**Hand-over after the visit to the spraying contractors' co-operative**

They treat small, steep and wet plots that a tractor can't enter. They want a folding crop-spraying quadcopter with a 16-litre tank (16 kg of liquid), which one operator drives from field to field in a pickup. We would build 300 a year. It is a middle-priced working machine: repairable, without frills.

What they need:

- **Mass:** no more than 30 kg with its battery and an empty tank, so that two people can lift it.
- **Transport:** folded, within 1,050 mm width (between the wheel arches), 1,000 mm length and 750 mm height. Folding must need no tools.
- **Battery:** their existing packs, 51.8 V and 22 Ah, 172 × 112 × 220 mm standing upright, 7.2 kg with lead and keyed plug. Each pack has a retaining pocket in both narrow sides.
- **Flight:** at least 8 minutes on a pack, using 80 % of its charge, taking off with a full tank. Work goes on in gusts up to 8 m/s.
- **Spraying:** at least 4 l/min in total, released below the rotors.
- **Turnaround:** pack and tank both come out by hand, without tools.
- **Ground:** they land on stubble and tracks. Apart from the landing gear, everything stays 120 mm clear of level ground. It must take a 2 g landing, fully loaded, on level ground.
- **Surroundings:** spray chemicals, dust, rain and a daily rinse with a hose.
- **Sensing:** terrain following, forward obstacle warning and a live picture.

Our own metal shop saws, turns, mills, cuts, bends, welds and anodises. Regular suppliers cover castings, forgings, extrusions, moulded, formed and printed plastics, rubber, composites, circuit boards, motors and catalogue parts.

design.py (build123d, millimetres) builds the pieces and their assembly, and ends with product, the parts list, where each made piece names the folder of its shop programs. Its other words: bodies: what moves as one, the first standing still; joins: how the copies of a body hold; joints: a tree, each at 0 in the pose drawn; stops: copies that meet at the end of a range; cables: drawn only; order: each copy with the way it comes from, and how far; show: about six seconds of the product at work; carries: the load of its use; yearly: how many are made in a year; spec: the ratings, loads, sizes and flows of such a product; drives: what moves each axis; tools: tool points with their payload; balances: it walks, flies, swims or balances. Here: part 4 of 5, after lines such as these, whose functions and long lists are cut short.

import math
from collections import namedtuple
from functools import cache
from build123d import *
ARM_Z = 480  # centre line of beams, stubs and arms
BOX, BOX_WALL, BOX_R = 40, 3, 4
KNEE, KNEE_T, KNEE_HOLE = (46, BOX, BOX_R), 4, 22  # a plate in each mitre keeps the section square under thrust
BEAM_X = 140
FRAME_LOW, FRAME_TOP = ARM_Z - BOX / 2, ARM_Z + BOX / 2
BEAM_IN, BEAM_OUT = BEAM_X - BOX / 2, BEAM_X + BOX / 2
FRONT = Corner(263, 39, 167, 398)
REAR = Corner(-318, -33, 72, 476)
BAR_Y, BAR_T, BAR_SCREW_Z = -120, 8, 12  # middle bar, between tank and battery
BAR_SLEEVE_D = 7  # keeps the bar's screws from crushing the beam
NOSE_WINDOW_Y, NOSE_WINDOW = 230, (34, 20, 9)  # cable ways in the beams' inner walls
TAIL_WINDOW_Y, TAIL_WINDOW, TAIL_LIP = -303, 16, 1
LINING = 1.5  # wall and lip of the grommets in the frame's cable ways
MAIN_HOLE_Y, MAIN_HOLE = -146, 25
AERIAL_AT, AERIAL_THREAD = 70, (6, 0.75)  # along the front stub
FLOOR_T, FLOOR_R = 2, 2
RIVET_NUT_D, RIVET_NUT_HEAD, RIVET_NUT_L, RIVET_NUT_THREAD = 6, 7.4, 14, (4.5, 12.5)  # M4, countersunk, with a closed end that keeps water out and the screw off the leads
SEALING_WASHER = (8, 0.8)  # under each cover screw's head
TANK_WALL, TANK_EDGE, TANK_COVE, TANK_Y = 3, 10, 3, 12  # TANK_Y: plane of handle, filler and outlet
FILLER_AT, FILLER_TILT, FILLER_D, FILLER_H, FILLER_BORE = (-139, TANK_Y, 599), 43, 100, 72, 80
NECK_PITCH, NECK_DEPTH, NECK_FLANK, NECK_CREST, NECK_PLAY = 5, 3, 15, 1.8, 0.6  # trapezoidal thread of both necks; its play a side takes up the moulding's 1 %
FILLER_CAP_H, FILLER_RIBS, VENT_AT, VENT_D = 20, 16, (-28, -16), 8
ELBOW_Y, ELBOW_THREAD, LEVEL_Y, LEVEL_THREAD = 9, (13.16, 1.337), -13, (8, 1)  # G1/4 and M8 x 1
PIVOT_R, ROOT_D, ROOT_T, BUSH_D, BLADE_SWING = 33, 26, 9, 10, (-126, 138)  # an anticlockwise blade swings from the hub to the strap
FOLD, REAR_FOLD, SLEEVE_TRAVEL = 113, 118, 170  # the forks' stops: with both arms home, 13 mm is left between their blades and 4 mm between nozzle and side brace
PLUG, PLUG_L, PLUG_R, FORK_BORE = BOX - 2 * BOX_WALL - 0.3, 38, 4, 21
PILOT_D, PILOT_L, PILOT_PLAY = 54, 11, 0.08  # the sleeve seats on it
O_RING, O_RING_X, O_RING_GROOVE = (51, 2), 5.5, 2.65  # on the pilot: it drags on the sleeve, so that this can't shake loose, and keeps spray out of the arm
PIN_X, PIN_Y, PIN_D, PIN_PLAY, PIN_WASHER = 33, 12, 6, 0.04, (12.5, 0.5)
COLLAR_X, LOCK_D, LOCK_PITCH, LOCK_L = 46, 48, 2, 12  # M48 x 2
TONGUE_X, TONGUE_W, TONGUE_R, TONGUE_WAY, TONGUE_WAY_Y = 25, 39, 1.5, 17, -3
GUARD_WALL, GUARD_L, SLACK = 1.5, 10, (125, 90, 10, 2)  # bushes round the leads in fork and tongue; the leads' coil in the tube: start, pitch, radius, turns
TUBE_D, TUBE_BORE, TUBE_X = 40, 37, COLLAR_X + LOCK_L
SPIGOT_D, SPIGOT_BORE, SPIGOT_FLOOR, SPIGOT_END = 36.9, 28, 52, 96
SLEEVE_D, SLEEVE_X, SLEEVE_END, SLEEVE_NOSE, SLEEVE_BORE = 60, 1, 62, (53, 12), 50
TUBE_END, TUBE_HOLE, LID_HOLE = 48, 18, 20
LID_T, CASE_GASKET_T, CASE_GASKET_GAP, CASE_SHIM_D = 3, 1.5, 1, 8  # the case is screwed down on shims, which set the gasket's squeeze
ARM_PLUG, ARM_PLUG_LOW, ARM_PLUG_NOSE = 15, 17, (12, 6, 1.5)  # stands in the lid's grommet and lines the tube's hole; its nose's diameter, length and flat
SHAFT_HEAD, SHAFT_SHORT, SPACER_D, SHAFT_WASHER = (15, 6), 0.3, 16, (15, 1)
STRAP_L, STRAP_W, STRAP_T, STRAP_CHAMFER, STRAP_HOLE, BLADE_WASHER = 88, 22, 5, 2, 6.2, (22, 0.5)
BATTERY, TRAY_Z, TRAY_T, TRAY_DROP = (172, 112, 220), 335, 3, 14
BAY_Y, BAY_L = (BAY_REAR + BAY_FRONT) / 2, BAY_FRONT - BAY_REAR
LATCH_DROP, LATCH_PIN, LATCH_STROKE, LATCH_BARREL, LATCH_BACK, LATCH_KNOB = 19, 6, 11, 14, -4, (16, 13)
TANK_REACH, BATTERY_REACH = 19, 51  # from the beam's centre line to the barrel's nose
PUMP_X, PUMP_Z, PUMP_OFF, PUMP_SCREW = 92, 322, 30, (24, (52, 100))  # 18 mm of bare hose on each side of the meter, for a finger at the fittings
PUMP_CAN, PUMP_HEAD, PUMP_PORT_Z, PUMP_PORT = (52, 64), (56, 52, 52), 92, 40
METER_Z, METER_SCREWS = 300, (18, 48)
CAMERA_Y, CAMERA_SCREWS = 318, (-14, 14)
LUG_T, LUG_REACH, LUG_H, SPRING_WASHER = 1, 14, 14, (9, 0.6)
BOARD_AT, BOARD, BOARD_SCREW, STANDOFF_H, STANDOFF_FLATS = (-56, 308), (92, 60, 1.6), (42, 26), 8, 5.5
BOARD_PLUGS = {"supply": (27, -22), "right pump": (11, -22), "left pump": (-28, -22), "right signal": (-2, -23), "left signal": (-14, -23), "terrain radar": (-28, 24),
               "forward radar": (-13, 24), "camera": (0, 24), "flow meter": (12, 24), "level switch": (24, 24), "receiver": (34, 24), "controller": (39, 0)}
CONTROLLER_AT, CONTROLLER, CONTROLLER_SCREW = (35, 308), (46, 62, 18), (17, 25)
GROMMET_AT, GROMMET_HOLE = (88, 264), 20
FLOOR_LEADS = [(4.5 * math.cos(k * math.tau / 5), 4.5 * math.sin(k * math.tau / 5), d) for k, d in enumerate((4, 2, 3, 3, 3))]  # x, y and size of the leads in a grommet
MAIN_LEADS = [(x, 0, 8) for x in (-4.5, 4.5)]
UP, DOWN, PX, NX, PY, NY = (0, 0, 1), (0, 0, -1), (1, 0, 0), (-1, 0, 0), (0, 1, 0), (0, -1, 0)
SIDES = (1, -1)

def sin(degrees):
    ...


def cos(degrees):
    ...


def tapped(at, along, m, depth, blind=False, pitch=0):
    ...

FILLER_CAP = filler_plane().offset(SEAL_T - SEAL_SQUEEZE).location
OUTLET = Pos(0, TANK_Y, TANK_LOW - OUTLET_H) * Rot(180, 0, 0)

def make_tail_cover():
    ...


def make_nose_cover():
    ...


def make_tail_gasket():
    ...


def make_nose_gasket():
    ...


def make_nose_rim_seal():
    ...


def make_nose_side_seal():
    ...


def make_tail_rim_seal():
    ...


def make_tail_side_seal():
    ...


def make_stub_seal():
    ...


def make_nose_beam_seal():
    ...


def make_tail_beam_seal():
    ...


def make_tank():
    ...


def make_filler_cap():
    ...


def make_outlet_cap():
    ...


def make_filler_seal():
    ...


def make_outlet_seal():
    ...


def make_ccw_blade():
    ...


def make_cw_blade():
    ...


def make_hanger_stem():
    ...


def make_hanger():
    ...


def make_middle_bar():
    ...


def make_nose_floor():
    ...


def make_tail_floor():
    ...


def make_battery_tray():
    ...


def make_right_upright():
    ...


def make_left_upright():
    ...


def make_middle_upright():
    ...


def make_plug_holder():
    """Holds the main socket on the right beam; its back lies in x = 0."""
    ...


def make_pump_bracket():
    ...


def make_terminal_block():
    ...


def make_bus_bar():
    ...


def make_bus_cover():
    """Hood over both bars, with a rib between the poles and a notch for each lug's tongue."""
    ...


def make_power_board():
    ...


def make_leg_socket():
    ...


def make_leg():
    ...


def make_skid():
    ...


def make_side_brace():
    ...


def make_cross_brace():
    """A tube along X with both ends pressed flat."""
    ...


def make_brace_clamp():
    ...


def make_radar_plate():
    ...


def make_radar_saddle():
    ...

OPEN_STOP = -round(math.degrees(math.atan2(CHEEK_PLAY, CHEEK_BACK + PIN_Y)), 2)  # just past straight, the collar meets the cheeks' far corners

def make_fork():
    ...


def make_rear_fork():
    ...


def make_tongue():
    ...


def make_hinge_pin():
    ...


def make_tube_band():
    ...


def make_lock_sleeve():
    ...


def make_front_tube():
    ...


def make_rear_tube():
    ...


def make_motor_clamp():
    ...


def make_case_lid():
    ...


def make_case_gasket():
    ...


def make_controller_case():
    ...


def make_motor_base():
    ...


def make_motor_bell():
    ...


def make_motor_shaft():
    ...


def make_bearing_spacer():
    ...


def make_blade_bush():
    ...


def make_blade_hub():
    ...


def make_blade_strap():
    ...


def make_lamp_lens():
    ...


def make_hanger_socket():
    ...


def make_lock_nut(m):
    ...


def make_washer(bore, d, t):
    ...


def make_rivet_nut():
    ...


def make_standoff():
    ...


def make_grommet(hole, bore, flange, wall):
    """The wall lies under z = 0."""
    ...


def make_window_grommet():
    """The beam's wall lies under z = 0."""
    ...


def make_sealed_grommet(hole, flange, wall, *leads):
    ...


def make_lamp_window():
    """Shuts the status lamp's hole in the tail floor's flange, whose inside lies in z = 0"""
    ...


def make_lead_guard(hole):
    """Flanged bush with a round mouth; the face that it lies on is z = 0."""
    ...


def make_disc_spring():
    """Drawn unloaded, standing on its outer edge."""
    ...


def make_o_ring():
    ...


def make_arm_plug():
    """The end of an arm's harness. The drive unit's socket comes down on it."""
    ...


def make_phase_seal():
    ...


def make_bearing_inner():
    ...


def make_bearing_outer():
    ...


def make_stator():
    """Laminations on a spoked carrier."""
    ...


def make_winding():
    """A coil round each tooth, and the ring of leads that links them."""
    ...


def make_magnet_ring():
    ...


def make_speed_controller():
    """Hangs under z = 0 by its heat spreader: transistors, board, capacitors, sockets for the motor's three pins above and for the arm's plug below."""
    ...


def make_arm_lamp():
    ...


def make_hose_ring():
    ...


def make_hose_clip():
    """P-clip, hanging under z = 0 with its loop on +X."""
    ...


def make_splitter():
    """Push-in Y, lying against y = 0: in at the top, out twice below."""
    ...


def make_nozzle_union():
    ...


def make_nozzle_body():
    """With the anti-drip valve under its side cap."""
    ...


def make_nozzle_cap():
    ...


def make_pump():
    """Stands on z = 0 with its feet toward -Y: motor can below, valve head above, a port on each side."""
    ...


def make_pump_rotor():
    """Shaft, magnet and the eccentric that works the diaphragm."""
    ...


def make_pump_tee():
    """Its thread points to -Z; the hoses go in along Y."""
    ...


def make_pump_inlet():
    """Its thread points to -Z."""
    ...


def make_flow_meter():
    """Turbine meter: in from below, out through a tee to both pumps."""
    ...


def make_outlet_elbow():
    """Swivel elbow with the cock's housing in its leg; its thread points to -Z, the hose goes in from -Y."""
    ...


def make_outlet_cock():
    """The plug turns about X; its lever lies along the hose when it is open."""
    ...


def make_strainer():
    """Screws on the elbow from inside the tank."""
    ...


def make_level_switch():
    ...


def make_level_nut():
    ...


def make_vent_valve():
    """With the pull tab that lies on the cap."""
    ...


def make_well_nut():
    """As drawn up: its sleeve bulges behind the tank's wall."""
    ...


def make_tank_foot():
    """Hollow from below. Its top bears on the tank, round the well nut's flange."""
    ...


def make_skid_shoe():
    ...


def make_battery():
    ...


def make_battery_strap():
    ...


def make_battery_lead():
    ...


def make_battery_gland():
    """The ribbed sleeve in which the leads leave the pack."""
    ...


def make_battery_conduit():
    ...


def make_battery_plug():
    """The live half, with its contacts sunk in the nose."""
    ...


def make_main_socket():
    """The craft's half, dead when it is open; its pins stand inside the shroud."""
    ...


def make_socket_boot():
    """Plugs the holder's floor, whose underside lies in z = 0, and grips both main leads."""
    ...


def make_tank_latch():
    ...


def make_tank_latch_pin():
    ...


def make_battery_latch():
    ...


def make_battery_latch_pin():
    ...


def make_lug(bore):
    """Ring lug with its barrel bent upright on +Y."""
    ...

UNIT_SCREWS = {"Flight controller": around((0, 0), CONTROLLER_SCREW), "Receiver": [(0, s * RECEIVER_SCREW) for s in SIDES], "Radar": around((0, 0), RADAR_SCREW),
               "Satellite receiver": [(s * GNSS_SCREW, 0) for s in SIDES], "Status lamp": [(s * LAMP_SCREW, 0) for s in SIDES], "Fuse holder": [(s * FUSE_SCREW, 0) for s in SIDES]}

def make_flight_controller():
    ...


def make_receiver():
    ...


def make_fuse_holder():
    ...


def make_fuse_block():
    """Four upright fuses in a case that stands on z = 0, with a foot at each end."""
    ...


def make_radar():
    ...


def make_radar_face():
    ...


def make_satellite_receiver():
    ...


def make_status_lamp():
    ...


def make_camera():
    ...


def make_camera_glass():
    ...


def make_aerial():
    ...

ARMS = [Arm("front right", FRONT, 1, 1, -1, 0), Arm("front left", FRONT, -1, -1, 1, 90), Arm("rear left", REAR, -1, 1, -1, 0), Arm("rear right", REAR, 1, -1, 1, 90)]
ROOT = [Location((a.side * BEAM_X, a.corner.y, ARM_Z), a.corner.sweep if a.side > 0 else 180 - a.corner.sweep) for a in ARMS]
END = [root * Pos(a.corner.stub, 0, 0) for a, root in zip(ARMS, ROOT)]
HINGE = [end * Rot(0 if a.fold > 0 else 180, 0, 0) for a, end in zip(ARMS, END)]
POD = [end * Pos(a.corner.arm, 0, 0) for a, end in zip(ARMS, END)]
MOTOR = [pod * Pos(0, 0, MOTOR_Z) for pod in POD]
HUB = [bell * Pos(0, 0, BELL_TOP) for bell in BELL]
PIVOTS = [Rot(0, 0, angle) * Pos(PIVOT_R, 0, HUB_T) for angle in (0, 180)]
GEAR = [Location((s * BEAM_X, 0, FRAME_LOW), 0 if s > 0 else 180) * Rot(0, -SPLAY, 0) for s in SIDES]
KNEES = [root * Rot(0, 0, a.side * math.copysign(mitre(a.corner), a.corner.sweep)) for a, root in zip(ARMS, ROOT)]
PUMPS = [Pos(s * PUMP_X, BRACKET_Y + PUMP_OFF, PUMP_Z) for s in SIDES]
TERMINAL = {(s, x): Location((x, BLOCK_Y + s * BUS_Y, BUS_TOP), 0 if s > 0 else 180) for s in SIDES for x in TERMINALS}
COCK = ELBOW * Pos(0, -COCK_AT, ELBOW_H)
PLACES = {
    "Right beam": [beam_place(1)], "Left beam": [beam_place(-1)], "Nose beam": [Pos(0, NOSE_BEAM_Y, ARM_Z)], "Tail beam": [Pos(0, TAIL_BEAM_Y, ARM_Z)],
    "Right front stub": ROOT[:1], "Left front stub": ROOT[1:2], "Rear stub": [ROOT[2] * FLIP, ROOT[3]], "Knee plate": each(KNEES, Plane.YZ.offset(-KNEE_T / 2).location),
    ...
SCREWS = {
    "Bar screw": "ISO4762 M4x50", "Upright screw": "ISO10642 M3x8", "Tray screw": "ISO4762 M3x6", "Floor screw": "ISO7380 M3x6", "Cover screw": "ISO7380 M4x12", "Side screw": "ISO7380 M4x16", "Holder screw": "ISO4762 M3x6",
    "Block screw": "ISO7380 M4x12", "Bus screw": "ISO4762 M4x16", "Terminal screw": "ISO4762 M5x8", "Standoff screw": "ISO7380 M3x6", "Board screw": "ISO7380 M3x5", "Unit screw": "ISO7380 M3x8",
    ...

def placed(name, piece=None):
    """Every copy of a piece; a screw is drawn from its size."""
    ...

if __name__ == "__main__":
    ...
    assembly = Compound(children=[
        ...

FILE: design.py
        *placed("Knee grommet", make_grommet(KNEE_HOLE, KNEE_HOLE - 2 * LINING, KNEE_HOLE + 2 * LINING, KNEE_T)),  # Knee grommet
        *placed("Tail grommet", make_grommet(TAIL_WINDOW, TAIL_WINDOW - 2 * LINING, TAIL_WINDOW + 2 * TAIL_LIP, BOX_WALL)),  # Tail grommet
        *placed("Window grommet", make_window_grommet()),  # Window grommet
        *placed("Leg socket", make_leg_socket()),  # Leg socket
        *placed("Middle bar", make_middle_bar()),  # Middle bar
        *placed("Bar screw"),  # Bar screw
        *placed("Bar sleeve", make_washer(4.3, BAR_SLEEVE_D, BOX - BOX_WALL)),  # Bar sleeve
        *placed("Right upright", make_right_upright()),  # Right upright
        *placed("Left upright", make_left_upright()),  # Left upright
        *placed("Middle upright", make_middle_upright()),  # Middle upright
        *placed("Battery tray", make_battery_tray()),  # Battery tray
        *placed("Upright screw"),  # Upright screw
        *placed("Tray screw"),  # Tray screw
        *placed("Nose floor", make_nose_floor()),  # Nose floor
        *placed("Tail floor", make_tail_floor()),  # Tail floor
        *placed("Floor screw"),  # Floor screw
        *placed("Nose gasket", make_nose_gasket()),  # Nose gasket
        *placed("Tail gasket", make_tail_gasket()),  # Tail gasket
        *placed("Nose rim seal", make_nose_rim_seal()),  # Nose rim seal
        *placed("Nose side seal", make_nose_side_seal()),  # Nose side seal
        *placed("Tail rim seal", make_tail_rim_seal()),  # Tail rim seal
        *placed("Tail side seal", make_tail_side_seal()),  # Tail side seal
        *placed("Nose beam seal", make_nose_beam_seal()),  # Nose beam seal
        *placed("Tail beam seal", make_tail_beam_seal()),  # Tail beam seal
        *placed("Stub seal", make_stub_seal()),  # Stub seal
        *placed("Lamp window", make_lamp_window()),  # Lamp window
        *placed("Nose cover", make_nose_cover()),  # Nose cover
        *placed("Tail cover", make_tail_cover()),  # Tail cover
        *placed("Rivet nut", make_rivet_nut()),  # Rivet nut
        *placed("Cover screw"),  # Cover screw
        *placed("Side screw"),  # Side screw
        *placed("Sealing washer", make_washer(4.1, *SEALING_WASHER)),  # Sealing washer
        *placed("Cover washer", make_washer(4.3, 10, 2)),  # Cover washer
        *placed("Plug holder", make_plug_holder()),  # Plug holder
        *placed("Holder screw"),  # Holder screw
        *placed("Main socket", make_main_socket()),  # Main socket
        *placed("Socket boot", make_socket_boot()),  # Socket boot
        *placed("Main grommet", make_sealed_grommet(MAIN_HOLE, 28, BOX_WALL, *MAIN_LEADS)),  # Main grommet
        *placed("Battery", make_battery()),  # Battery
        *placed("Battery strap", make_battery_strap()),  # Battery strap
        *placed("Battery lead", make_battery_lead()),  # Battery lead
        *placed("Battery gland", make_battery_gland()),  # Battery gland
        *placed("Battery conduit", make_battery_conduit()),  # Battery conduit
        *placed("Battery plug", make_battery_plug()),  # Battery plug
        *placed("Battery latch", make_battery_latch()),  # Battery latch
        *placed("Battery latch pin", make_battery_latch_pin()),  # Battery latch pin
        *placed("Tank latch", make_tank_latch()),  # Tank latch
        *placed("Tank latch pin", make_tank_latch_pin()),  # Tank latch pin
        *placed("Latch screw"),  # Latch screw
        *placed("Terminal block", make_terminal_block()),  # Terminal block
        *placed("Block screw"),  # Block screw
        *placed("Bus bar", make_bus_bar()),  # Bus bar
        *placed("Bus screw"),  # Bus screw
        *placed("Main lug", make_lug(8)),  # Main lug
        *placed("Lug", make_lug(5)),  # Lug
        *placed("Board lug", make_lug(3)),  # Board lug
        *placed("Spring washer", make_washer(5.3, *SPRING_WASHER)),  # Spring washer
        *placed("Terminal screw"),  # Terminal screw
        *placed("Bus cover", make_bus_cover()),  # Bus cover
        *placed("Bus cover screw"),  # Bus cover screw
        *placed("Fuse holder", make_fuse_holder()),  # Fuse holder
        *placed("Fuse block", make_fuse_block()),  # Fuse block
        *placed("Fuse block screw"),  # Fuse block screw
        *placed("Power board", make_power_board()),  # Power board
        *placed("Standoff", make_standoff()),  # Standoff
        *placed("Standoff screw"),  # Standoff screw
        *placed("Board screw"),  # Board screw
        *placed("Flight controller", make_flight_controller()),  # Flight controller
        *placed("Receiver", make_receiver()),  # Receiver
        *placed("Satellite receiver", make_satellite_receiver()),  # Satellite receiver
        *placed("Status lamp", make_status_lamp()),  # Status lamp

        *placed("Unit screw"),  # Unit screw
        *placed("Floor grommet", make_sealed_grommet(GROMMET_HOLE, 25, FLOOR_T, *FLOOR_LEADS)),  # Floor grommet
        *placed("Aerial", make_aerial()),  # Aerial
        *placed("Camera", make_camera()),  # Camera
        *placed("Camera glass", make_camera_glass()),  # Camera glass
        *placed("Camera screw"),  # Camera screw
        *placed("Pump bracket", make_pump_bracket()),  # Pump bracket
        *placed("Bracket screw"),  # Bracket screw
        *placed("Pump", make_pump()),  # Pump
        *placed("Pump rotor", make_pump_rotor()),  # Pump rotor
        *placed("Flow meter", make_flow_meter()),  # Flow meter
        *placed("Pump screw"),  # Pump screw
        *placed("Meter screw"),  # Meter screw
        *placed("Pump inlet", make_pump_inlet()),  # Pump inlet
        *placed("Pump tee", make_pump_tee()),  # Pump tee
        *placed("Hose clip", make_hose_clip()),  # Hose clip
        *placed("Clip screw"),  # Clip screw
        *placed("Leg", make_leg()),  # Leg
        *placed("Leg bolt"),  # Leg bolt
        *placed("Leg nut", make_lock_nut(4)),  # Leg nut
        *placed("Skid", make_skid()),  # Skid
        *placed("Skid shoe", make_skid_shoe()),  # Skid shoe
        *placed("Side brace", make_side_brace()),  # Side brace
        *placed("Brace clamp", make_brace_clamp()),  # Brace clamp
        *placed("Cross brace", make_cross_brace()),  # Cross brace
        *placed("Brace bolt"),  # Brace bolt
        *placed("Brace nut", make_lock_nut(5)),  # Brace nut
        *placed("Radar plate", make_radar_plate()),  # Radar plate
        *placed("Radar saddle", make_radar_saddle()),  # Radar saddle
        *placed("Saddle screw"),  # Saddle screw
        *placed("Levelling screw"),  # Levelling screw
        *placed("Radar", make_radar()),  # Radar
        *placed("Radar face", make_radar_face()),  # Radar face
        *placed("Radar screw"),  # Radar screw
        *placed("Tank", make_tank()),  # Tank
        *placed("Well nut", make_well_nut()),  # Well nut
        *placed("Tank foot", make_tank_foot()),  # Tank foot
        *placed("Filler cap", make_filler_cap()),  # Filler cap
        *placed("Filler seal", make_filler_seal()),  # Filler seal
        *placed("Vent valve", make_vent_valve()),  # Vent valve
        *placed("Outlet cap", make_outlet_cap()),  # Outlet cap
        *placed("Outlet seal", make_outlet_seal()),  # Outlet seal
        *placed("Outlet elbow", make_outlet_elbow()),  # Outlet elbow
        *placed("Outlet cock", make_outlet_cock()),  # Outlet cock
        *placed("Strainer", make_strainer()),  # Strainer
        *placed("Level switch", make_level_switch()),  # Level switch
        *placed("Level nut", make_level_nut()),  # Level nut
        *placed("Fork", make_fork()),  # Fork
        *placed("Rear fork", make_rear_fork()),  # Rear fork
        *placed("Fork guard", make_lead_guard(FORK_BORE)),  # Fork guard
        *placed("Sleeve ring", make_o_ring()),  # Sleeve ring
        *placed("Fork screw"),  # Fork screw
        *placed("Tongue", make_tongue()),  # Tongue
        *placed("Tongue guard", make_lead_guard(TONGUE_WAY)),  # Tongue guard
        *placed("Disc spring", make_disc_spring()),  # Disc spring
        *placed("Hinge pin", make_hinge_pin()),  # Hinge pin
        *placed("Hinge washer", make_washer(PIN_D + 0.1, *PIN_WASHER)),  # Hinge washer
        *placed("Pin screw"),  # Pin screw
        *placed("Front tube", make_front_tube()),  # Front tube
        *placed("Rear tube", make_rear_tube()),  # Rear tube
        *placed("Tube band", make_tube_band()),  # Tube band
        *placed("Band screw"),  # Band screw
        *placed("Lock sleeve", make_lock_sleeve()),  # Lock sleeve
        *placed("Hose ring", make_hose_ring()),  # Hose ring
        *placed("Motor clamp", make_motor_clamp()),  # Motor clamp
        *placed("Pinch screw"),  # Pinch screw
        *placed("Locating screw"),  # Locating screw
        *placed("Case lid", make_case_lid()),  # Case lid
        *placed("Lid screw"),  # Lid screw
        *placed("Case gasket", make_case_gasket()),  # Case gasket
        *placed("Case shim", make_washer(4.1, CASE_SHIM_D, CASE_GASKET_GAP)),  # Case shim
        *placed("Lid grommet", make_grommet(LID_HOLE, ARM_PLUG, 23, LID_T)),  # Lid grommet
        *placed("Arm plug", make_arm_plug()),  # Arm plug
        *placed("Phase seal", make_phase_seal()),  # Phase seal
        *placed("Controller case", make_controller_case()),  # Controller case
        *placed("Case screw"),  # Case screw
        *placed("Speed controller", make_speed_controller()),  # Speed controller
        *placed("Controller screw"),  # Controller screw
        *placed("Motor base", make_motor_base()),  # Motor base
        *placed("Motor screw"),  # Motor screw
        *placed("Stator", make_stator()),  # Stator
        *placed("Winding", make_winding()),  # Winding
        *placed("Bearing outer", make_bearing_outer()),  # Bearing outer
        *placed("Bearing inner", make_bearing_inner()),  # Bearing inner
        *placed("Bearing spacer", make_bearing_spacer()),  # Bearing spacer
        *placed("Motor bell", make_motor_bell()),  # Motor bell
        *placed("Magnet ring", make_magnet_ring()),  # Magnet ring
        *placed("Motor shaft", make_motor_shaft()),  # Motor shaft
        *placed("Shaft washer", make_washer(5.3, *SHAFT_WASHER)),  # Shaft washer
        *placed("Shaft screw"),  # Shaft screw
        *placed("Blade hub", make_blade_hub()),  # Blade hub
        *placed("Hub screw"),  # Hub screw
        *placed("Blade bush", make_blade_bush()),  # Blade bush
        *placed("Blade washer", make_washer(BUSH_D + 0.1, *BLADE_WASHER)),  # Blade washer
        *placed("CCW blade", make_ccw_blade()),  # CCW blade
        *placed("CW blade", make_cw_blade()),  # CW blade
        *placed("Blade strap", make_blade_strap()),  # Blade strap
        *placed("Blade bolt"),  # Blade bolt
        *placed("Arm lamp", make_arm_lamp()),  # Arm lamp
        *placed("Lamp lens", make_lamp_lens()),  # Lamp lens
        *placed("Lens screw"),  # Lens screw
        *placed("Hanger socket", make_hanger_socket()),  # Hanger socket
        *placed("Socket screw"),  # Socket screw
        *placed("Hanger stem", make_hanger_stem()),  # Hanger stem
        *placed("Stem screw"),  # Stem screw
        *placed("Hanger", make_hanger()),  # Hanger
        *placed("Hanger bolt"),  # Hanger bolt
        *placed("Hanger nut", make_lock_nut(4)),  # Hanger nut
        *placed("Splitter", make_splitter()),  # Splitter
        *placed("Splitter screw"),  # Splitter screw
        *placed("Nozzle union", make_nozzle_union()),  # Nozzle union
        *placed("Nozzle body", make_nozzle_body()),  # Nozzle body
        *placed("Nozzle cap", make_nozzle_cap()),  # Nozzle cap
    ])


# ================================================================ The product

def copies(*names):
    return [f"{name}-{k + 1}" for name in names for k in range(len(PLACES[name]))]


def on_arm(i, *names):
    """The copies of these pieces that belong to one arm."""
    return [f"{name}-{i * n + k + 1}" for name in names for n in [len(PLACES[name]) // len(ARMS)] for k in range(n)]


def tube(i):
    return f"{'Front' if ARMS[i].corner is FRONT else 'Rear'} tube-{i % 2 + 1}"


def fork(i):
    return f"{'Fork' if ARMS[i].corner is FRONT else 'Rear fork'}-{i % 2 + 1}"


def blades(i):
    return [f"{'CCW' if ARMS[i].spin > 0 else 'CW'} blade-{i // 2 * 2 + k + 1}" for k in range(2)]


def point(frame, x=0, y=0, z=0):
    return [round(v, 3) for v in (frame * Pos(x, y, z)).position]


def way(frame, x=0, y=0, z=0):
    return [round(v, 6) for v in (frame * Pos(x, y, z)).position - frame.position]


def made(folder, material, finish, **more):
    return {"folder": folder.lower().replace(" ", "_"), "material": material, "finish": finish, **more}


def bought(name, material, finish, grams, **more):
    return {"bought": name, "material": material, "finish": finish, "grams": grams, **more}


def thread(male, d, pitch, start, end):
    return {"male": male, "d": d, "pitch": pitch, "from": list(start), "to": list(end)}


def threads(holes):
    return [thread(False, h.d, h.pitch, Vector(h.at), Vector(h.at) + Vector(h.along) * h.depth) for h in holes if h.pitch]


def unit_threads(name):
    return threads([tapped((x, y, 0), UP, 3, 7) for x, y in UNIT_SCREWS[name]])


EXTRUDED, BAR, SHEET, STAINLESS = "aluminium 6063-T6", "aluminium 6061-T6", "aluminium 5052-H32", "stainless steel 303"
BLACK, BRIGHT, DARK = "black anodised", "aluminium", "black plastic"
BAY_SEALS = ["Nose rim seal", "Nose side seal", "Tail rim seal", "Tail side seal", "Nose beam seal", "Tail beam seal", "Stub seal"]
MADE = [
    (EXTRUDED, BLACK, ["Right upright", "Left upright", "Middle upright"]),
    (BAR, BLACK, ["Right beam", "Left beam", "Nose beam", "Tail beam", "Right front stub", "Left front stub", "Rear stub", "Knee plate", "Leg socket", "Middle bar", "Leg", "Skid", "Side brace", "Brace clamp", "Radar saddle",
                  "Fork", "Rear fork", "Tongue", "Tube band", "Lock sleeve", "Motor clamp", "Controller case", "Motor base", "Motor bell", "Hanger socket", "Hanger stem"]),
    ("aluminium 6061-T4", BLACK, ["Cross brace"]),  # ductile enough for its ends to be pressed flat
    (SHEET, BLACK, ["Nose floor", "Tail floor", "Battery tray", "Pump bracket", "Radar plate", "Case lid"]),
    (BAR, BRIGHT, ["Blade hub", "Blade strap"]), ("stainless steel 420", "stainless steel", ["Hinge pin"]), (STAINLESS, "stainless steel", ["Motor shaft", "Bearing spacer", "Blade bush"]),
    ("ASA", "#f7dc0a plastic", ["Nose cover", "Tail cover"]), ("HDPE", "white plastic", ["Tank"]), ("PP", DARK, ["Filler cap", "Outlet cap"]), ("PA6-GF30", DARK, ["Hanger"]), ("PC", "clear", ["Lamp lens"]),
    ("PA12", DARK, ["Plug holder", "Bus cover"]), ("phenolic laminate", DARK, ["Terminal block"]), ("copper", "tin", ["Bus bar"]), ("FR4", "green", ["Power board"]),
    ("rubber FKM", "black rubber", ["Filler seal", "Outlet seal"]), ("foam", "black foam", ["Nose gasket", "Tail gasket", "Case gasket", *BAY_SEALS])]  # closed-cell EPDM sponge
PACK, MOTOR_KIT = "smart flight battery 14S 51.8 V 22 Ah in a hard case, with protection and thermistor", "frameless outrunner motor 9620, 100 KV, 36 slots, 42 poles, 60 V, 80 A peak"
NOZZLE, PUMP = "anti-drip spray nozzle with 8 mm push-in union and 110 degree fan tip, 0.57 l/min", "brushless motor with diaphragm pump head, 5 l/min 0.35 MPa, 44 to 61 V 60 W, IP67"
RADAR_UNIT, CAMERA_UNIT = "24 GHz radar module 12 V 2 W, CAN, IP67", "forward camera with two lamps 12 V 5 W, IP67"
ELBOW_UNIT = "swivel push-in elbow with quarter-turn shut-off valve, G1/4 long thread with sealing ring, 12 mm tube"
TANK_LATCH, PACK_LATCH = (f"spring index plunger with side flange and rest position, pin {LATCH_PIN}, stroke {LATCH_STROKE}, barrel {reach - LATCH_BACK}, 15 N" for reach in (TANK_REACH, BATTERY_REACH))
PIECES = {name: made(name, material, finish) for material, finish, names in MADE for name in names} | {name: {"bought": size, "finish": "stainless steel"} for name, size in SCREWS.items()} | {
    **{name: {"bought": f"ISO10511 M{m}", "finish": "stainless steel"} for name, m in (("Leg nut", 4), ("Hanger nut", 4), ("Brace nut", 5))},
    "Bearing inner": {"bought": "BEARING 6001"}, "Bearing outer": {"bought": "BEARING 6001"},  # 2RS, with C3 clearance, of which the pressed outer rings take 0.005 to 0.01
    "Shaft washer": bought("large washer ISO7093 M5, 15 x 1", "steel", "zinc steel", 1.2), "Bar sleeve": bought("round spacer 4.3 x 7 x 37", "aluminium 6061-T6", "aluminium", 2.5), "Sealing washer": bought("EPDM sealing washer 4.1 x 8 x 0.8", "rubber EPDM", "black rubber", 0.04),
    "Rivet nut": bought("closed-end knurled countersunk rivet nut M4, for a 6 mm hole", "stainless steel 304", "stainless steel", 1.8, threads=[thread(False, 4, 0.7, *((0, 0, -z) for z in RIVET_NUT_THREAD))]),
    "Cover washer": bought("rubber washer 4.3 x 10 x 2", "rubber", "black rubber", 0.2),
    "Hinge washer": bought("bronze thrust washer 6.1 x 12.5 x 0.5", "phosphor bronze", "bronze", 0.4), "Blade washer": bought("ptfe washer 10.1 x 22 x 0.5", "PTFE", "white plastic", 0.4),
    "Disc spring": bought("stainless disc spring DIN 2093 A, 12.5 x 6.2 x 0.7, 660 N", "stainless spring steel 301", "stainless steel", 0.5, flexible=True),
    "Sleeve ring": {"bought": f"ORING {O_RING[0]}x{O_RING[1]}", "material": "rubber NBR", "finish": "black rubber"},
    "Fork guard": bought("nylon cable bush with flange, for a 21 mm hole", "PA6", DARK, 1.5), "Tongue guard": bought("nylon cable bush with flange, for a 17 mm hole", "PA6", DARK, 1.2),
    "Arm plug": bought("keyed round plug 15 mm, two 60 A and four signal contacts, moulded on the arm's harness", "PA6", "#f0b429 plastic", 9),
    "Tank latch": bought(TANK_LATCH, "aluminium", BLACK, 19), "Tank latch pin": bought(TANK_LATCH, "stainless steel", DARK, 11),
    "Battery latch": bought(PACK_LATCH, "aluminium", BLACK, 34), "Battery latch pin": bought(PACK_LATCH, "stainless steel", DARK, 18),
    "Lamp window": bought("clear silicone hole plug for a 9 mm hole", "silicone", "clear", 0.3), "Socket boot": bought("strain-relief boot for two 8 mm leads", "rubber EPDM", "black rubber", 6),
    "Fuse holder": bought("sealed fuse holder with 10 A 80 V blade fuse, 1.5 mm2 leads, IP67", "PA6", DARK, 12, threads=unit_threads("Fuse holder")),
    "Fuse block": bought("four-way fuse block with 100 A 80 V strip fuses that open within 5 s at 300 A, 6 mm2 leads", "PA6", DARK, 110),
    "Front tube": bought("carbon fibre tube 40 x 37 x 388, drilled", "carbon fibre", "#1c1d20 plastic", 110), "Rear tube": bought("carbon fibre tube 40 x 37 x 466, drilled", "carbon fibre", "#1c1d20 plastic", 132),
    "CCW blade": bought("folding propeller blade 34 x 11, anticlockwise", "carbon-filled nylon", "#2b2e35 plastic", 95), "CW blade": bought("folding propeller blade 34 x 11, clockwise", "carbon-filled nylon", "#2b2e35 plastic", 95),
    "Stator": bought(MOTOR_KIT, "steel", "dark grey paint", 310), "Winding": bought(MOTOR_KIT, "copper", "copper", 190), "Magnet ring": bought(MOTOR_KIT, "steel", "blackened steel", 180),
    "Speed controller": bought("brushless speed controller 14S 60 V 120 A, coated board on a heat spreader, with keyed socket and stop input", "FR4", "green plastic", 66),
    "Arm lamp": bought("LED position lamp disc 40 mm, 5 V 1 W", "FR4", "#bff5e0 plastic", 5), "Hose ring": bought("nylon hose clip for 40 mm tube and 8 mm hose", "PA6", DARK, 5),
    "Hose clip": bought("nylon P-clip 8 mm, 10 wide, M3", "PA6", "white plastic", 1), "Splitter": bought("push-in Y fitting, 8 mm tube, 10 bar", "PBT", DARK, 11),
    "Nozzle union": bought(NOZZLE, "stainless steel", "stainless steel", 14, threads=[thread(True, 12, 1.25, (0, 0, 0), (0, 0, 20))]), "Nozzle body": bought(NOZZLE, "acetal", DARK, 22), "Nozzle cap": bought(NOZZLE, "acetal", "#f7dc0a plastic", 8),
    "Pump": bought(PUMP, "PA6", DARK, 318, threads=threads([tapped((s * PUMP_SCREW[0], -PUMP_OFF, z), PY, 4, 7.5) for s in SIDES for z in PUMP_SCREW[1]] + [tapped((s * PUMP_PORT, 0, PUMP_PORT_Z), (-s, 0, 0), 10, 8, pitch=1) for s in SIDES])),
    "Pump rotor": bought(PUMP, "steel", "steel", 70), "Pump tee": bought("push-in branch tee M10 x 1, 8 mm tube, 10 bar", "PBT", DARK, 16, threads=[thread(True, 10, 1, (0, 0, 0), (0, 0, -7))]),
    "Pump inlet": bought("push-in straight fitting M10 x 1, 10 mm tube, 10 bar", "PBT", DARK, 6, threads=[thread(True, 10, 1, (0, 0, 0), (0, 0, -7))]),
    "Flow meter": bought("turbine flow meter 0.3 to 10 l/min, 5 V, with outlet tee", "acetal", "white plastic", 60, threads=threads([tapped((0, -PUMP_OFF, z), PY, 3, 7.5) for z in METER_SCREWS])),
    "Outlet elbow": bought(ELBOW_UNIT, "PBT", DARK, 32, threads=[thread(True, *ELBOW_THREAD, (0, 0, 0), (0, 0, -10))]), "Outlet cock": bought(ELBOW_UNIT, "PBT", DARK, 5),
    "Strainer": bought("suction strainer G1/4, 50 mesh", "PP", "stainless steel", 6, threads=[thread(False, *ELBOW_THREAD, (0, 0, 0), (0, 0, 7))]),
    "Level switch": bought("liquid level switch M8 x 1, 5 V, with sealing ring and a sealed plug in its lead", "PP", DARK, 8, threads=[thread(True, *LEVEL_THREAD, (0, 0, 0), (0, 0, -12))]),
    "Level nut": bought("plastic nut M8 x 1", "PP", DARK, 0.5, threads=[thread(False, *LEVEL_THREAD, (0, 0, 0), (0, 0, 7))]), "Vent valve": bought("duckbill vent valve for an 8 mm hole, opens inward", "silicone", "grey rubber", 0.6),
    "Well nut": bought("closed-end well nut M6 with brass core, for a 12 mm hole", "rubber FKM", "black rubber", 4, threads=[thread(False, 6, 1, (0, 0, -1), (0, 0, 15))]),
    "Tank foot": bought("square plastic leg 30 x 30 x 65 with stud M6 x 12", "PP", DARK, 24, threads=[thread(True, 6, 1, (0, 0, -1), (0, 0, 11))]), "Skid shoe": bought("rubber ferrule for 20 mm tube, 55 long", "rubber", "black rubber", 10),
    "Battery": bought(PACK, "ABS", "#e4e4e8 plastic", 7000), "Battery strap": bought(PACK, "webbing", "grey plastic", 20), "Battery lead": bought(PACK, "silicone", "red rubber", 25),
    "Battery gland": bought(PACK, "PA6", DARK, 8), "Battery conduit": bought(PACK, "PA6", DARK, 70), "Battery plug": bought(PACK, "PA6", "#f0b429 plastic", 40), "Main socket": bought("keyed, shrouded anti-spark connector with two 8 mm pins, 60 V 150 A, 300 A peak", "PA6", "#f0b429 plastic", 35),
    "Main grommet": bought("split sealing grommet for a 25 mm hole, 3 mm panel, pierced for two leads", "rubber EPDM", "black rubber", 2.8, flexible=True),
    "Knee grommet": bought("rubber grommet for a 22 mm hole, 22 x 19, 4 mm panel", "rubber", "black rubber", 1.4, flexible=True),
    "Tail grommet": bought("rubber grommet for a 16 mm hole, 16 x 13, 3 mm panel", "rubber", "black rubber", 0.8, flexible=True),
    "Window grommet": bought("oval rubber grommet for a 34 x 20 hole, 3 mm panel", "rubber", "black rubber", 1.7, flexible=True),
    "Floor grommet": bought("split sealing grommet for a 20 mm hole, 2 mm panel, pierced for five leads", "rubber EPDM", "black rubber", 2.2, flexible=True),
    "Lid grommet": bought("rubber grommet for a 20 mm hole, 20 x 15, 3 mm panel", "rubber EPDM", "black rubber", 2, flexible=True),
    "Case shim": bought("shim ring DIN 988 4 x 8 x 1", "stainless steel 304", "stainless steel", 0.3), "Spring washer": bought("serrated conical spring washer M5, 5.3 x 9 x 0.6", "spring steel", "zinc steel", 0.2),
    "Phase seal": bought("sealing insert 12 mm for three 4 mm leads", "silicone", "black rubber", 0.5),
    **{name: bought(f"insulated angled crimp ring terminal M5, {wire} mm2", "copper", "tin", grams) for name, wire, grams in (("Main lug", 16, 6), ("Lug", 6, 4), ("Board lug", 1.5, 2))},
    "Standoff": bought("hexagon standoff M3 x 8, female-female, 5.5 across flats, brass", "brass", "brass", 1.4, threads=[thread(False, 3, 0.5, (0, 0, z), (0, 0, STANDOFF_H / 2)) for z in (0, STANDOFF_H)]),
    "Flight controller": bought("spraying flight controller with damped IMU and barometer, and a stop line wired straight through to its four motor outputs, 5 V 3 W, IP65", "aluminium", "dark grey paint", 85, threads=unit_threads("Flight controller")),
    "Receiver": bought("2.4 GHz control and video receiver with its own stop output, for a remote control with guarded stop switch, 12 to 72 V 2 W, IP65", "aluminium", DARK, 25, threads=unit_threads("Receiver")),
    "Satellite receiver": bought("satellite receiver and compass on a mast, 5 V 0.5 W", "ABS", DARK, 50, threads=unit_threads("Satellite receiver")),
    "Status lamp": bought("LED status lamp module 5 V 0.5 W", "ABS", "red plastic", 14, threads=unit_threads("Status lamp")),
    "Radar": bought(RADAR_UNIT, "aluminium", DARK, 75, threads=unit_threads("Radar")), "Radar face": bought(RADAR_UNIT, "PC", "grey plastic", 5),
    "Camera": bought(CAMERA_UNIT, "ABS", DARK, 85, threads=threads([tapped((0, y, 0), DOWN, 4, 7.2) for y in CAMERA_SCREWS])), "Camera glass": bought(CAMERA_UNIT, "glass", "clear", 1),
    "Aerial": bought("2.4 GHz rod aerial with M6 x 0.75 stud", "TPE", DARK, 10, threads=[thread(True, *AERIAL_THREAD, (0, 0, 0), (0, 0, 5))])}
PIECES["Tongue"]["threads"] = [thread(True, LOCK_D, LOCK_PITCH, (COLLAR_X, 0, 0), (TUBE_X, 0, 0))]
PIECES["Lock sleeve"]["threads"] = [thread(False, LOCK_D, LOCK_PITCH, (COLLAR_X, 0, 0), (SLEEVE_END, 0, 0))]

# ---- Bodies, joints and drives
BATTERY_PARTS = ["Battery", "Battery strap", "Battery lead", "Battery gland", "Battery conduit", "Battery plug"]
BODIES = {"frame": copies("Right beam"), "battery": copies(*BATTERY_PARTS), "filler cap": copies("Filler cap", "Filler seal", "Vent valve"),
          "tank": copies("Tank", "Well nut", "Tank foot", "Outlet cap", "Outlet seal", "Outlet elbow", "Strainer", "Level switch", "Level nut"), "outlet cock": copies("Outlet cock")}
LATCHES = {"right tank latch": ("Tank latch", 1), "left tank latch": ("Tank latch", 2), "battery latch": ("Battery latch", 1)}
# The tank lifts out once its cock is shut, and its hose, level lead and both latches are pulled.
JOINTS = [{"name": "battery", "type": "slide", "on": "frame", "moves": "battery", "at": [0, BAY_Y, TRAY_Z], "axis": UP, "range": [0, 240], "comes_out": True,
           "after": {"battery latch": LATCH_STROKE}, "holds_by": ["Battery latch pin-1", "Battery-1"]},
          {"name": "tank", "type": "slide", "on": "frame", "moves": "tank", "at": [0, TANK_Y, FRAME_TOP], "axis": UP, "range": [0, 400], "comes_out": True,
           "after": {"right tank latch": LATCH_STROKE, "left tank latch": LATCH_STROKE}, "holds_by": ["Tank latch pin-1", "Tank-1"]},
          {"name": "outlet cock", "type": "hinge", "on": "tank", "moves": "outlet cock", "at": point(COCK), "axis": PX, "range": [0, 90], "holds_by": copies("Outlet cock", "Outlet elbow")},
          {"name": "filler cap", "type": "screw", "on": "tank", "moves": "filler cap", "at": FILLER_AT, "axis": way(FILLER_CAP, z=1), "pitch": NECK_PITCH, "range": [0, 360 * FILLER_CAP_H / NECK_PITCH], "comes_out": True}]
DRIVES, STOPS = [], [{"joint": "battery", "at": 0, "between": ["Battery-1", "Battery tray-1"]}, {"joint": "tank", "at": 0, "between": ["Tank-1", "Right beam-1"]}]
for n, (piece, k) in LATCHES.items():
    BODIES[n], place = [f"{piece} pin-{k}"], PLACES[f"{piece} pin"][k - 1]
    JOINTS.append({"name": n, "type": "slide", "on": "frame", "moves": n, "at": point(place), "axis": way(place, -1), "range": [0, LATCH_STROKE], "holds_by": [f"{piece} pin-{k}", f"{piece}-{k}"]})
STOWED = []  # for each arm: sleeve back, hub across the arm, both blades inboard
for i, arm in enumerate(ARMS):
    n, fold = arm.name, FOLD if arm.corner is FRONT else REAR_FOLD
    BODIES[f"{n} arm"] = [tube(i)] + on_arm(
        i, "Tongue", "Tongue guard", "Disc spring", "Tube band", "Band screw", "Hose ring", "Motor clamp", "Pinch screw", "Locating screw", "Case lid", "Lid screw", "Lid grommet", "Arm plug",
        "Phase seal", "Case gasket", "Case shim", "Controller case", "Case screw", "Speed controller", "Controller screw", "Motor base", "Motor screw",
        "Stator", "Winding", "Bearing outer", "Arm lamp", "Lamp lens", "Lens screw", "Hanger socket", "Socket screw", "Hanger stem", "Stem screw",
        "Hanger", "Hanger bolt", "Hanger nut", "Splitter", "Splitter screw", "Nozzle union", "Nozzle body", "Nozzle cap")
    BODIES[f"{n} sleeve"] = on_arm(i, "Lock sleeve")
    BODIES[f"{n} rotor"] = on_arm(i, "Motor bell", "Magnet ring", "Motor shaft", "Bearing inner", "Bearing spacer", "Shaft washer", "Shaft screw", "Blade hub", "Hub screw", "Blade bush", "Blade washer", "Blade strap", "Blade bolt")
    STOWED.append({f"{n} sleeve": 360 * SLEEVE_TRAVEL / LOCK_PITCH, f"{n} rotor": 90 - arm.rotor, f"{n} blade 1": 90, f"{n} blade 2": -90})
    JOINTS += [{"name": f"{n} fold", "type": "hinge", "on": "frame", "moves": f"{n} arm", "at": point(HINGE[i], PIN_X, PIN_Y), "axis": way(HINGE[i], z=1), "range": [OPEN_STOP, fold], "after": STOWED[i],
                "holds_by": [on_arm(i, "Disc spring")[1], on_arm(i, "Hinge washer")[0]]},
               {"name": f"{n} sleeve", "type": "screw", "on": f"{n} arm", "moves": f"{n} sleeve", "at": point(END[i]), "axis": way(END[i], 1), "pitch": LOCK_PITCH, "range": [0, STOWED[i][f"{n} sleeve"]], "comes_out": True,
                "holds_by": on_arm(i, "Sleeve ring", "Lock sleeve")},
               {"name": f"{n} rotor", "type": "hinge", "on": f"{n} arm", "moves": f"{n} rotor", "at": point(MOTOR[i]), "axis": UP}]
    for k, blade in enumerate(blades(i)):
        BODIES[f"{n} blade {k + 1}"] = [blade]
        JOINTS.append({"name": f"{n} blade {k + 1}", "type": "hinge", "on": f"{n} rotor", "moves": f"{n} blade {k + 1}", "at": point(HUB[i] * PIVOTS[k]), "axis": UP, "range": sorted(arm.spin * a for a in BLADE_SWING)})
    DRIVES.append({"joint": f"{n} rotor", "by": on_arm(i, "Stator", "Magnet ring"), "rated": 4, "peak": 7.5, "speed": 4600 * 6, "brake": False})  # 0.095 N m an ampere: 42 A rated, 80 A peak
    STOPS += [{"joint": f"{n} fold", "at": at, "between": [*on_arm(i, "Tongue"), fork(i)]} for at in (OPEN_STOP, fold)]
for k, n in enumerate(("right pump", "left pump")):
    BODIES[n] = [f"Pump rotor-{k + 1}"]
    JOINTS.append({"name": n, "type": "hinge", "on": "frame", "moves": n, "at": point(PUMPS[k]), "axis": UP})
    DRIVES.append({"joint": n, "by": [f"Pump-{k + 1}", f"Pump rotor-{k + 1}"], "rated": 0.15, "peak": 0.3, "speed": 3000 * 6, "brake": False})

# ---- Joins: the frame and the two gear sides are TIG welded
STUBS = copies("Right front stub", "Left front stub", "Rear stub")
JOINS = [[a, b, "weld"] for a, b in [
    *((beam, cross) for beam in copies("Right beam", "Left beam") for cross in copies("Nose beam", "Tail beam")),
    *((plate, member) for plate, stub, arm in zip(copies("Knee plate"), STUBS, ARMS) for member in (stub, "Right beam-1" if arm.side > 0 else "Left beam-1")),
    *((f"Leg socket-{k + 1}", copies("Right beam", "Left beam")[k // 2]) for k in range(4)),
    *((f"Leg-{k + 1}", f"{other}-{k // 2 + 1}") for k in range(4) for other in ("Skid", "Side brace"))]]
JOINS += [["Nose gasket-1", "Nose beam-1", "glue"], ["Tail gasket-1", "Tail beam-1", "glue"], ["Main socket-1", "Plug holder-1", "glue"], ["Main grommet-1", "Right beam-1", "snap"], ["Vent valve-1", "Filler cap-1", "snap"]]
JOINS += [[c, "Nose floor-1", "snap"] for c in copies("Floor grommet")] + [[c, "Tank-1", "snap"] for c in copies("Well nut")]
JOINS += [[c, f"{c.split()[0]} floor-1", "glue"] for c in copies(*BAY_SEALS[:4])] + [[c, member, "glue"] for c, member in zip(copies(*BAY_SEALS[4:]), 2 * copies("Right beam", "Left beam") + STUBS)]
JOINS += [["Lamp window-1", "Tail floor-1", "press"], ["Socket boot-1", "Plug holder-1", "press"]]
JOINS += [[f"Skid shoe-{k + 1}", f"Skid-{k // 2 + 1}", "press"] for k in range(4)] + [[f"Brace clamp-{k + 1}", f"Leg-{k + 1}", "clamp"] for k in range(4)]
JOINS += [[c, wall, "snap"] for c, wall in zip(copies("Knee grommet", "Window grommet", "Tail grommet"), copies("Knee plate", "Right beam", "Left beam", "Left beam"))]
JOINS += [[nut, wall, "crimp"] for nut, wall in zip(copies("Rivet nut"), ["Nose floor-1"] * 2 + ["Tail floor-1"] * 4 + copies("Right beam", "Left beam"))]
for i in range(len(ARMS)):
    base, shaft, bell = on_arm(i, "Motor base", "Motor shaft", "Motor bell")
    JOINS += [[c, base, "press"] for c in on_arm(i, "Bearing outer")] + [[c, bell, "press"] for c in (shaft, *on_arm(i, "Magnet ring"))]
    JOINS += [[*on_arm(i, "Stator"), base, "glue"], [*on_arm(i, "Magnet ring"), bell, "glue"], [*on_arm(i, "Arm lamp", "Lamp lens"), "glue"], [tube(i), *on_arm(i, "Tongue"), "glue"]]
    JOINS += [[c, *on_arm(i, into), "glue"] for screw, into in (("Shaft screw", "Motor shaft"), ("Hub screw", "Motor bell"), ("Blade bolt", "Blade hub"), ("Motor screw", "Motor base"), ("Pin screw", "Hinge pin")) for c in on_arm(i, screw)]
    JOINS += [[c, tube(i), "clamp"] for c in on_arm(i, "Motor clamp", "Hose ring")] + [[*on_arm(i, "Lid grommet", "Case lid"), "snap"], [*on_arm(i, "Phase seal", "Controller case"), "press"]]
    JOINS += [[*on_arm(i, "Arm plug", "Lid grommet"), "press"], [*on_arm(i, "Tongue guard", "Tongue"), "press"], [*on_arm(i, "Fork guard"), fork(i), "press"]]


# ---- Order of assembly: the frame is welded and anodised before any grommet, nut or screw goes in; leads and hoses are drawn in as their pieces are fitted
def put(names, toward=None, travel=40):
    """One step for each way that these copies come from; left out, that is a copy's own Z."""
    steps = {}
    for name in [names] if isinstance(names, str) else names:
        piece, _, k = name.rpartition("-")
        steps.setdefault(tuple(toward or (round(v, 4) + 0 for v in way(PLACES[piece][int(k) - 1], z=1))), []).append(name)
    return [{"put": group, "from": list(start), "travel": travel} for start, group in steps.items()]


def first(name):
    return [{"put": [name]}]


def group(name, steps, toward, travel, **words):
    return [{"group": name, "steps": steps}, {"put": [f"@{name}"], "from": list(toward), "travel": travel} | words]


def gear_steps(k):
    legs, down = copies("Leg")[2 * k:2 * k + 2], way(GEAR[k], z=-1)
    steps = first(f"Side brace-{k + 1}") + put(legs[0], PY) + put(legs[1], NY) + put(f"Skid-{k + 1}", down) + put(copies("Skid shoe")[2 * k:2 * k + 2], travel=70) + put(copies("Brace clamp")[2 * k:2 * k + 2], travel=300)
    return group(f"gear side {k + 1}", steps, down, 60)


def pump_steps():
    """The meter first; each pump then slides onto its hose from the side."""
    steps = first("Pump bracket-1") + put("Flow meter-1", PY) + put(copies("Meter screw"))
    for k, toward in ((1, PX), (2, NX)):
        steps += group(f"pump {k}", [{"put": [f"Pump-{k}", f"Pump rotor-{k}"]}] + put([f"Pump inlet-{k}", f"Pump tee-{k}"]), toward, 80)
    return group("pumps", steps + put(copies("Pump screw")), DOWN, 60)


def latch_steps():
    return [step for piece, k in LATCHES.values() for step in put([f"{piece}-{k}", f"{piece} pin-{k}"], way(PLACES[piece][k - 1], -1), 70)] + put(copies("Latch screw"), travel=20)


def arm_steps(i):
    n, out, up = ARMS[i].name, way(END[i], 1), way(HINGE[i], z=1)
    one = lambda name: on_arm(i, name)[0]
    rings = list(zip(on_arm(i, "Bearing outer"), on_arm(i, "Bearing inner")))
    bell = first(one("Motor bell")) + put(one("Motor shaft"), UP) + put(one("Magnet ring"), DOWN)
    motor = (first(one("Motor base")) + put(rings[0], DOWN) + put(one("Bearing spacer"), UP) + put(rings[1], UP) + put(on_arm(i, "Stator", "Winding"), UP) + group(f"{n} bell", bell, UP, 50)
             + put(one("Shaft washer"), DOWN) + put(one("Shaft screw")))
    saddle = first(one("Case lid")) + put(one("Lid grommet")) + put(on_arm(i, "Motor clamp"), DOWN) + put(on_arm(i, "Lid screw"))
    drive = (first(one("Controller case")) + put(one("Phase seal")) + group(f"{n} motor", motor, UP, 30) + put(on_arm(i, "Motor screw")) + put(one("Speed controller"), DOWN) + put(on_arm(i, "Controller screw")))
    # The saddle goes on the bare tube; the harness is fed down through it until its plug seats; the drive unit is plugged on from above.
    pod = (group(f"{n} saddle", saddle, out, 150) + put(on_arm(i, "Locating screw"), travel=15) + put(on_arm(i, "Pinch screw")) + put(on_arm(i, "Arm plug", "Case gasket"), UP) + put(on_arm(i, "Case shim"), UP)
           + group(f"{n} drive", drive, UP, 30) + put(on_arm(i, "Case screw")))
    hanger = first(one("Hanger")) + put(one("Hanger stem"), UP) + put(on_arm(i, "Hanger bolt", "Hanger nut")) + put(one("Splitter"), way(POD[i], y=1)) + put(one("Splitter screw"))
    for nozzle in zip(*(on_arm(i, name) for name in ("Nozzle union", "Nozzle body", "Nozzle cap"))):
        hanger += put(nozzle, DOWN)
    discs = on_arm(i, "Disc spring")
    tongue = first(one("Tongue")) + put(one("Tongue guard"), travel=20) + put(discs[0], travel=10) + put(discs[1], travel=10)
    fold = (first(fork(i)) + put(on_arm(i, "Fork guard", "Sleeve ring"), travel=50) + group(f"{n} tongue", tongue, out, 40) + put(on_arm(i, "Hinge washer"), way(HINGE[i], y=1))
            + put(one("Hinge pin"), up) + put(on_arm(i, "Pin screw")))
    return (group(f"{n} fold", fold, out, 60) + put(on_arm(i, "Fork screw")) + put(tube(i), out, 60) + put(one("Tube band"), out, 500) + put(on_arm(i, "Band screw")) + put(one("Lock sleeve"), out, 560) + put(one("Hose ring"), out, 330)
            + pod + put(one("Arm lamp"), out) + put(one("Lamp lens"), out) + put(on_arm(i, "Lens screw"))
            + put(one("Hanger socket"), DOWN) + put(on_arm(i, "Socket screw")) + group(f"{n} hanger", hanger, DOWN, 50) + put(one("Stem screw")))


def blade_steps(i):
    washers = on_arm(i, "Blade washer")
    return sum((put(names, UP) for names in (on_arm(i, "Blade hub"), on_arm(i, "Hub screw"), on_arm(i, "Blade bush"), washers[0::2], blades(i), washers[1::2], on_arm(i, "Blade strap"), on_arm(i, "Blade bolt"))), [])


ORDER = (first("Right beam-1") + put(copies("Nose beam", "Tail beam"), NX) + put("Left beam-1", NX)
         + put(copies("Knee plate")) + [step for name, root in zip(STUBS, ROOT) for step in put(name, way(root, 1))] + put(copies("Leg socket"), DOWN)
         + [{"put": [c], "path": [way(knee_at, 7), way(root, arm.corner.stub + 20)]} for c, knee_at, root, arm in zip(copies("Knee grommet"), KNEES, ROOT, ARMS)] + put(copies("Window grommet", "Tail grommet"), travel=15)
         + put("Middle bar-1", UP, 60) + put(copies("Bar sleeve"), travel=60) + put(copies("Bar screw"), travel=60) + put(copies("Right upright", "Left upright", "Middle upright"), DOWN, 60) + put(copies("Upright screw"), travel=20)
         + put("Battery tray-1", DOWN) + put(copies("Tray screw"), travel=20) + put("Main grommet-1", DOWN) + put("Plug holder-1", PX) + put(copies("Holder screw")) + put("Main socket-1", UP) + put("Socket boot-1", DOWN)
         + put("Nose floor-1", DOWN, 60) + [{"put": ["Tail floor-1"], "path": [[0, -12, 0], [0, 0, -60]]}] + put(copies("Floor screw", "Floor grommet"), DOWN) + put(copies("Rivet nut", "Lamp window"), travel=20)
         + put(copies("Terminal block", "Standoff", "Flight controller", "Receiver", "Satellite receiver", "Status lamp", "Fuse holder", "Fuse block"), UP, 70) + put(copies("Block screw", "Standoff screw", "Unit screw", "Fuse block screw"))
         + put(copies("Camera", "Camera glass"), DOWN) + put(copies("Camera screw")) + put(copies("Bus bar", "Power board"), UP) + put(copies("Bus screw", "Board screw", "Main lug", "Lug", "Board lug"), UP) + put(copies("Spring washer")) + put(copies("Terminal screw"))
         + put("Bus cover-1") + put(copies("Bus cover screw")) + pump_steps()
         + put(copies("Bracket screw"), travel=15) + put(copies("Hose clip"), DOWN) + put(copies("Clip screw")) + put(copies("Aerial"), DOWN)
         + gear_steps(0) + gear_steps(1) + put(copies("Leg bolt", "Leg nut")) + put(copies("Cross brace"), DOWN, 30) + put(copies("Brace bolt", "Brace nut"), travel=25)
         + group("radars", first("Radar plate-1") + put(["Radar-1", "Radar face-1"]) + put(["Radar-2", "Radar face-2"]) + put(copies("Radar screw"), travel=15), DOWN, 60) + put(copies("Radar saddle"), UP, 30) + put(copies("Saddle screw", "Levelling screw"), travel=20)
         + put(copies(*BAY_SEALS[:4]), UP, 60) + [step for c, root, arm in zip(copies("Stub seal"), ROOT, ARMS) for step in put(c, way(root, 1), arm.corner.stub)]
         + [step for c, toward in zip(copies(*BAY_SEALS[4:6]), 2 * (PX, NX)) for step in put(c, toward, 30)]
         + [step for i in range(len(ARMS)) for step in arm_steps(i)]
         + put(copies("Nose gasket", "Tail gasket"), UP) + put(copies("Cover washer"), travel=15) + put(copies("Nose cover", "Tail cover"), UP, 130) + put(copies("Sealing washer")) + put(copies("Cover screw", "Side screw"))
         + group("tank", first("Tank-1") + put(copies("Well nut"), DOWN) + put(copies("Tank foot"), DOWN)
                 + group("outlet", first("Outlet cap-1") + put("Outlet seal-1", UP) + put(copies("Outlet elbow", "Outlet cock"), DOWN, 60) + put("Level switch-1", DOWN, 60) + put("Level nut-1", UP, 50) + put("Strainer-1", UP), DOWN, 70, lead=NECK_PITCH, at=list(OUTLET.position)), UP, 420)
         + group("filler", first("Filler cap-1") + put("Vent valve-1") + put("Filler seal-1", way(FILLER_CAP, z=-1)), way(FILLER_CAP, z=1), 25, lead=NECK_PITCH, at=list(FILLER_AT))
         + [step for i in range(len(ARMS)) for step in blade_steps(i)] + put(copies(*BATTERY_PARTS), UP, 250) + latch_steps())


# ---- Cables and hoses
def cable(d, finish, *stations):
    """Each station is a body, a place and, where it matters, the way that the cable runs there."""
    places = [Vector(*s[1]) for s in stations]
    ways = [Vector(*s[2]) if len(s) > 2 else (places[min(k + 1, len(places) - 1)] - places[k]).normalized() + (places[k] - places[k - 1]).normalized() if 0 < k < len(places) - 1
            else places[min(k + 1, len(places) - 1)] - places[max(k - 1, 0)] for k, s in enumerate(stations)]
    return {"d": d, "finish": finish, "through": [[s[0], [round(v, 2) for v in p], [round(v, 4) for v in w.normalized()]] for s, p, w in zip(stations, places, ways)]}


def fixed(*stations):
    return [("frame", *s) if isinstance(s[0], (tuple, list)) else ("frame", s) for s in stations]


def plug(name):
    x, y = BOARD_PLUGS[name]
    return (BOARD_AT[0] + x, BOARD_AT[1] + y, FRAME_LOW + STANDOFF_H + BOARD[2])


def above(place, z, dx=0, dy=0):
    return (place[0] + dx, place[1] + dy, z)


def lug(s, x):
    return point(TERMINAL[s, x], 0, LUG_REACH, LUG_H)

def along_arm(i, lane, y, z):
    """From a stub's outer end through the fold and the tube, up to the arm's plug. Folding draws 30 mm out of the coil in the tube, which holds 39."""
    arm, ahead, (start, pitch, r, turns) = f"{ARMS[i].name} arm", way(END[i], 1), SLACK
    lead = pitch / math.tau
    coil = [(arm, point(HINGE[i], start + pitch * k / 4, r * cos(a), r * sin(a)), way(HINGE[i], lead, -r * sin(a), r * cos(a))) for k in range(4 * turns + 1) for a in [90 * k + ARMS[i].fold * (120, 240, 0)[lane]]]
    return [("frame", point(HINGE[i], -PLUG_L - 4, y, z), ahead), ("frame", point(HINGE[i], PILOT_L - 3, y, z), ahead), (arm, point(HINGE[i], TONGUE_X + 5, y - 2, z), ahead), (arm, point(HINGE[i], SPIGOT_END - 20, y - 2, z), ahead),
            *coil, (arm, point(POD[i], y - 22, ARMS[i].fold * z, -5), ahead), (arm, point(POD[i], y, ARMS[i].fold * z, ARM_PLUG_LOW), UP)]


def into_beam(i, lane):
    """Through the window in a beam's inner wall, and through the knee plate into the stub. Lanes: plus, minus, signal, aerial."""
    s, (y, z) = ARMS[i].side, ((11, 3), (11, -3), (6.5, 7), (6.5, -7))[lane]
    onward = (point(KNEES[i], z=z), way(KNEES[i], 1)), (point(ROOT[i], 24, 0, z), way(ROOT[i], 1))
    if ARMS[i].corner is FRONT:
        return fixed(((s * (BEAM_IN + 1), NOSE_WINDOW_Y + y, ARM_Z + z), (s, 0.4, 0)), *onward)
    x = BEAM_IN + 8.5 - 3.5 * (lane == 2) if s > 0 else 2 + 6 * (lane == 2) - BEAM_X  # on the right, inboard of the main leads
    return fixed(((s * (BEAM_IN + 1), NOSE_WINDOW_Y - y, ARM_Z + z), (s, -0.4, 0)), ((x, NOSE_WINDOW_Y - 40, ARM_Z + z), NY), *(((x, at, ARM_Z + min(z, 6)), NY) for at in (BAR_Y, REAR.y + 30)), *onward[:1])


RED, INK, GREY, HOSE = "red rubber", "black rubber", "grey rubber", "#e6ebe8 plastic"
CONTROLLER_TOP, BAY_AIR = FRAME_LOW + CONTROLLER[2], FRAME_TOP + 14
CABLES = []
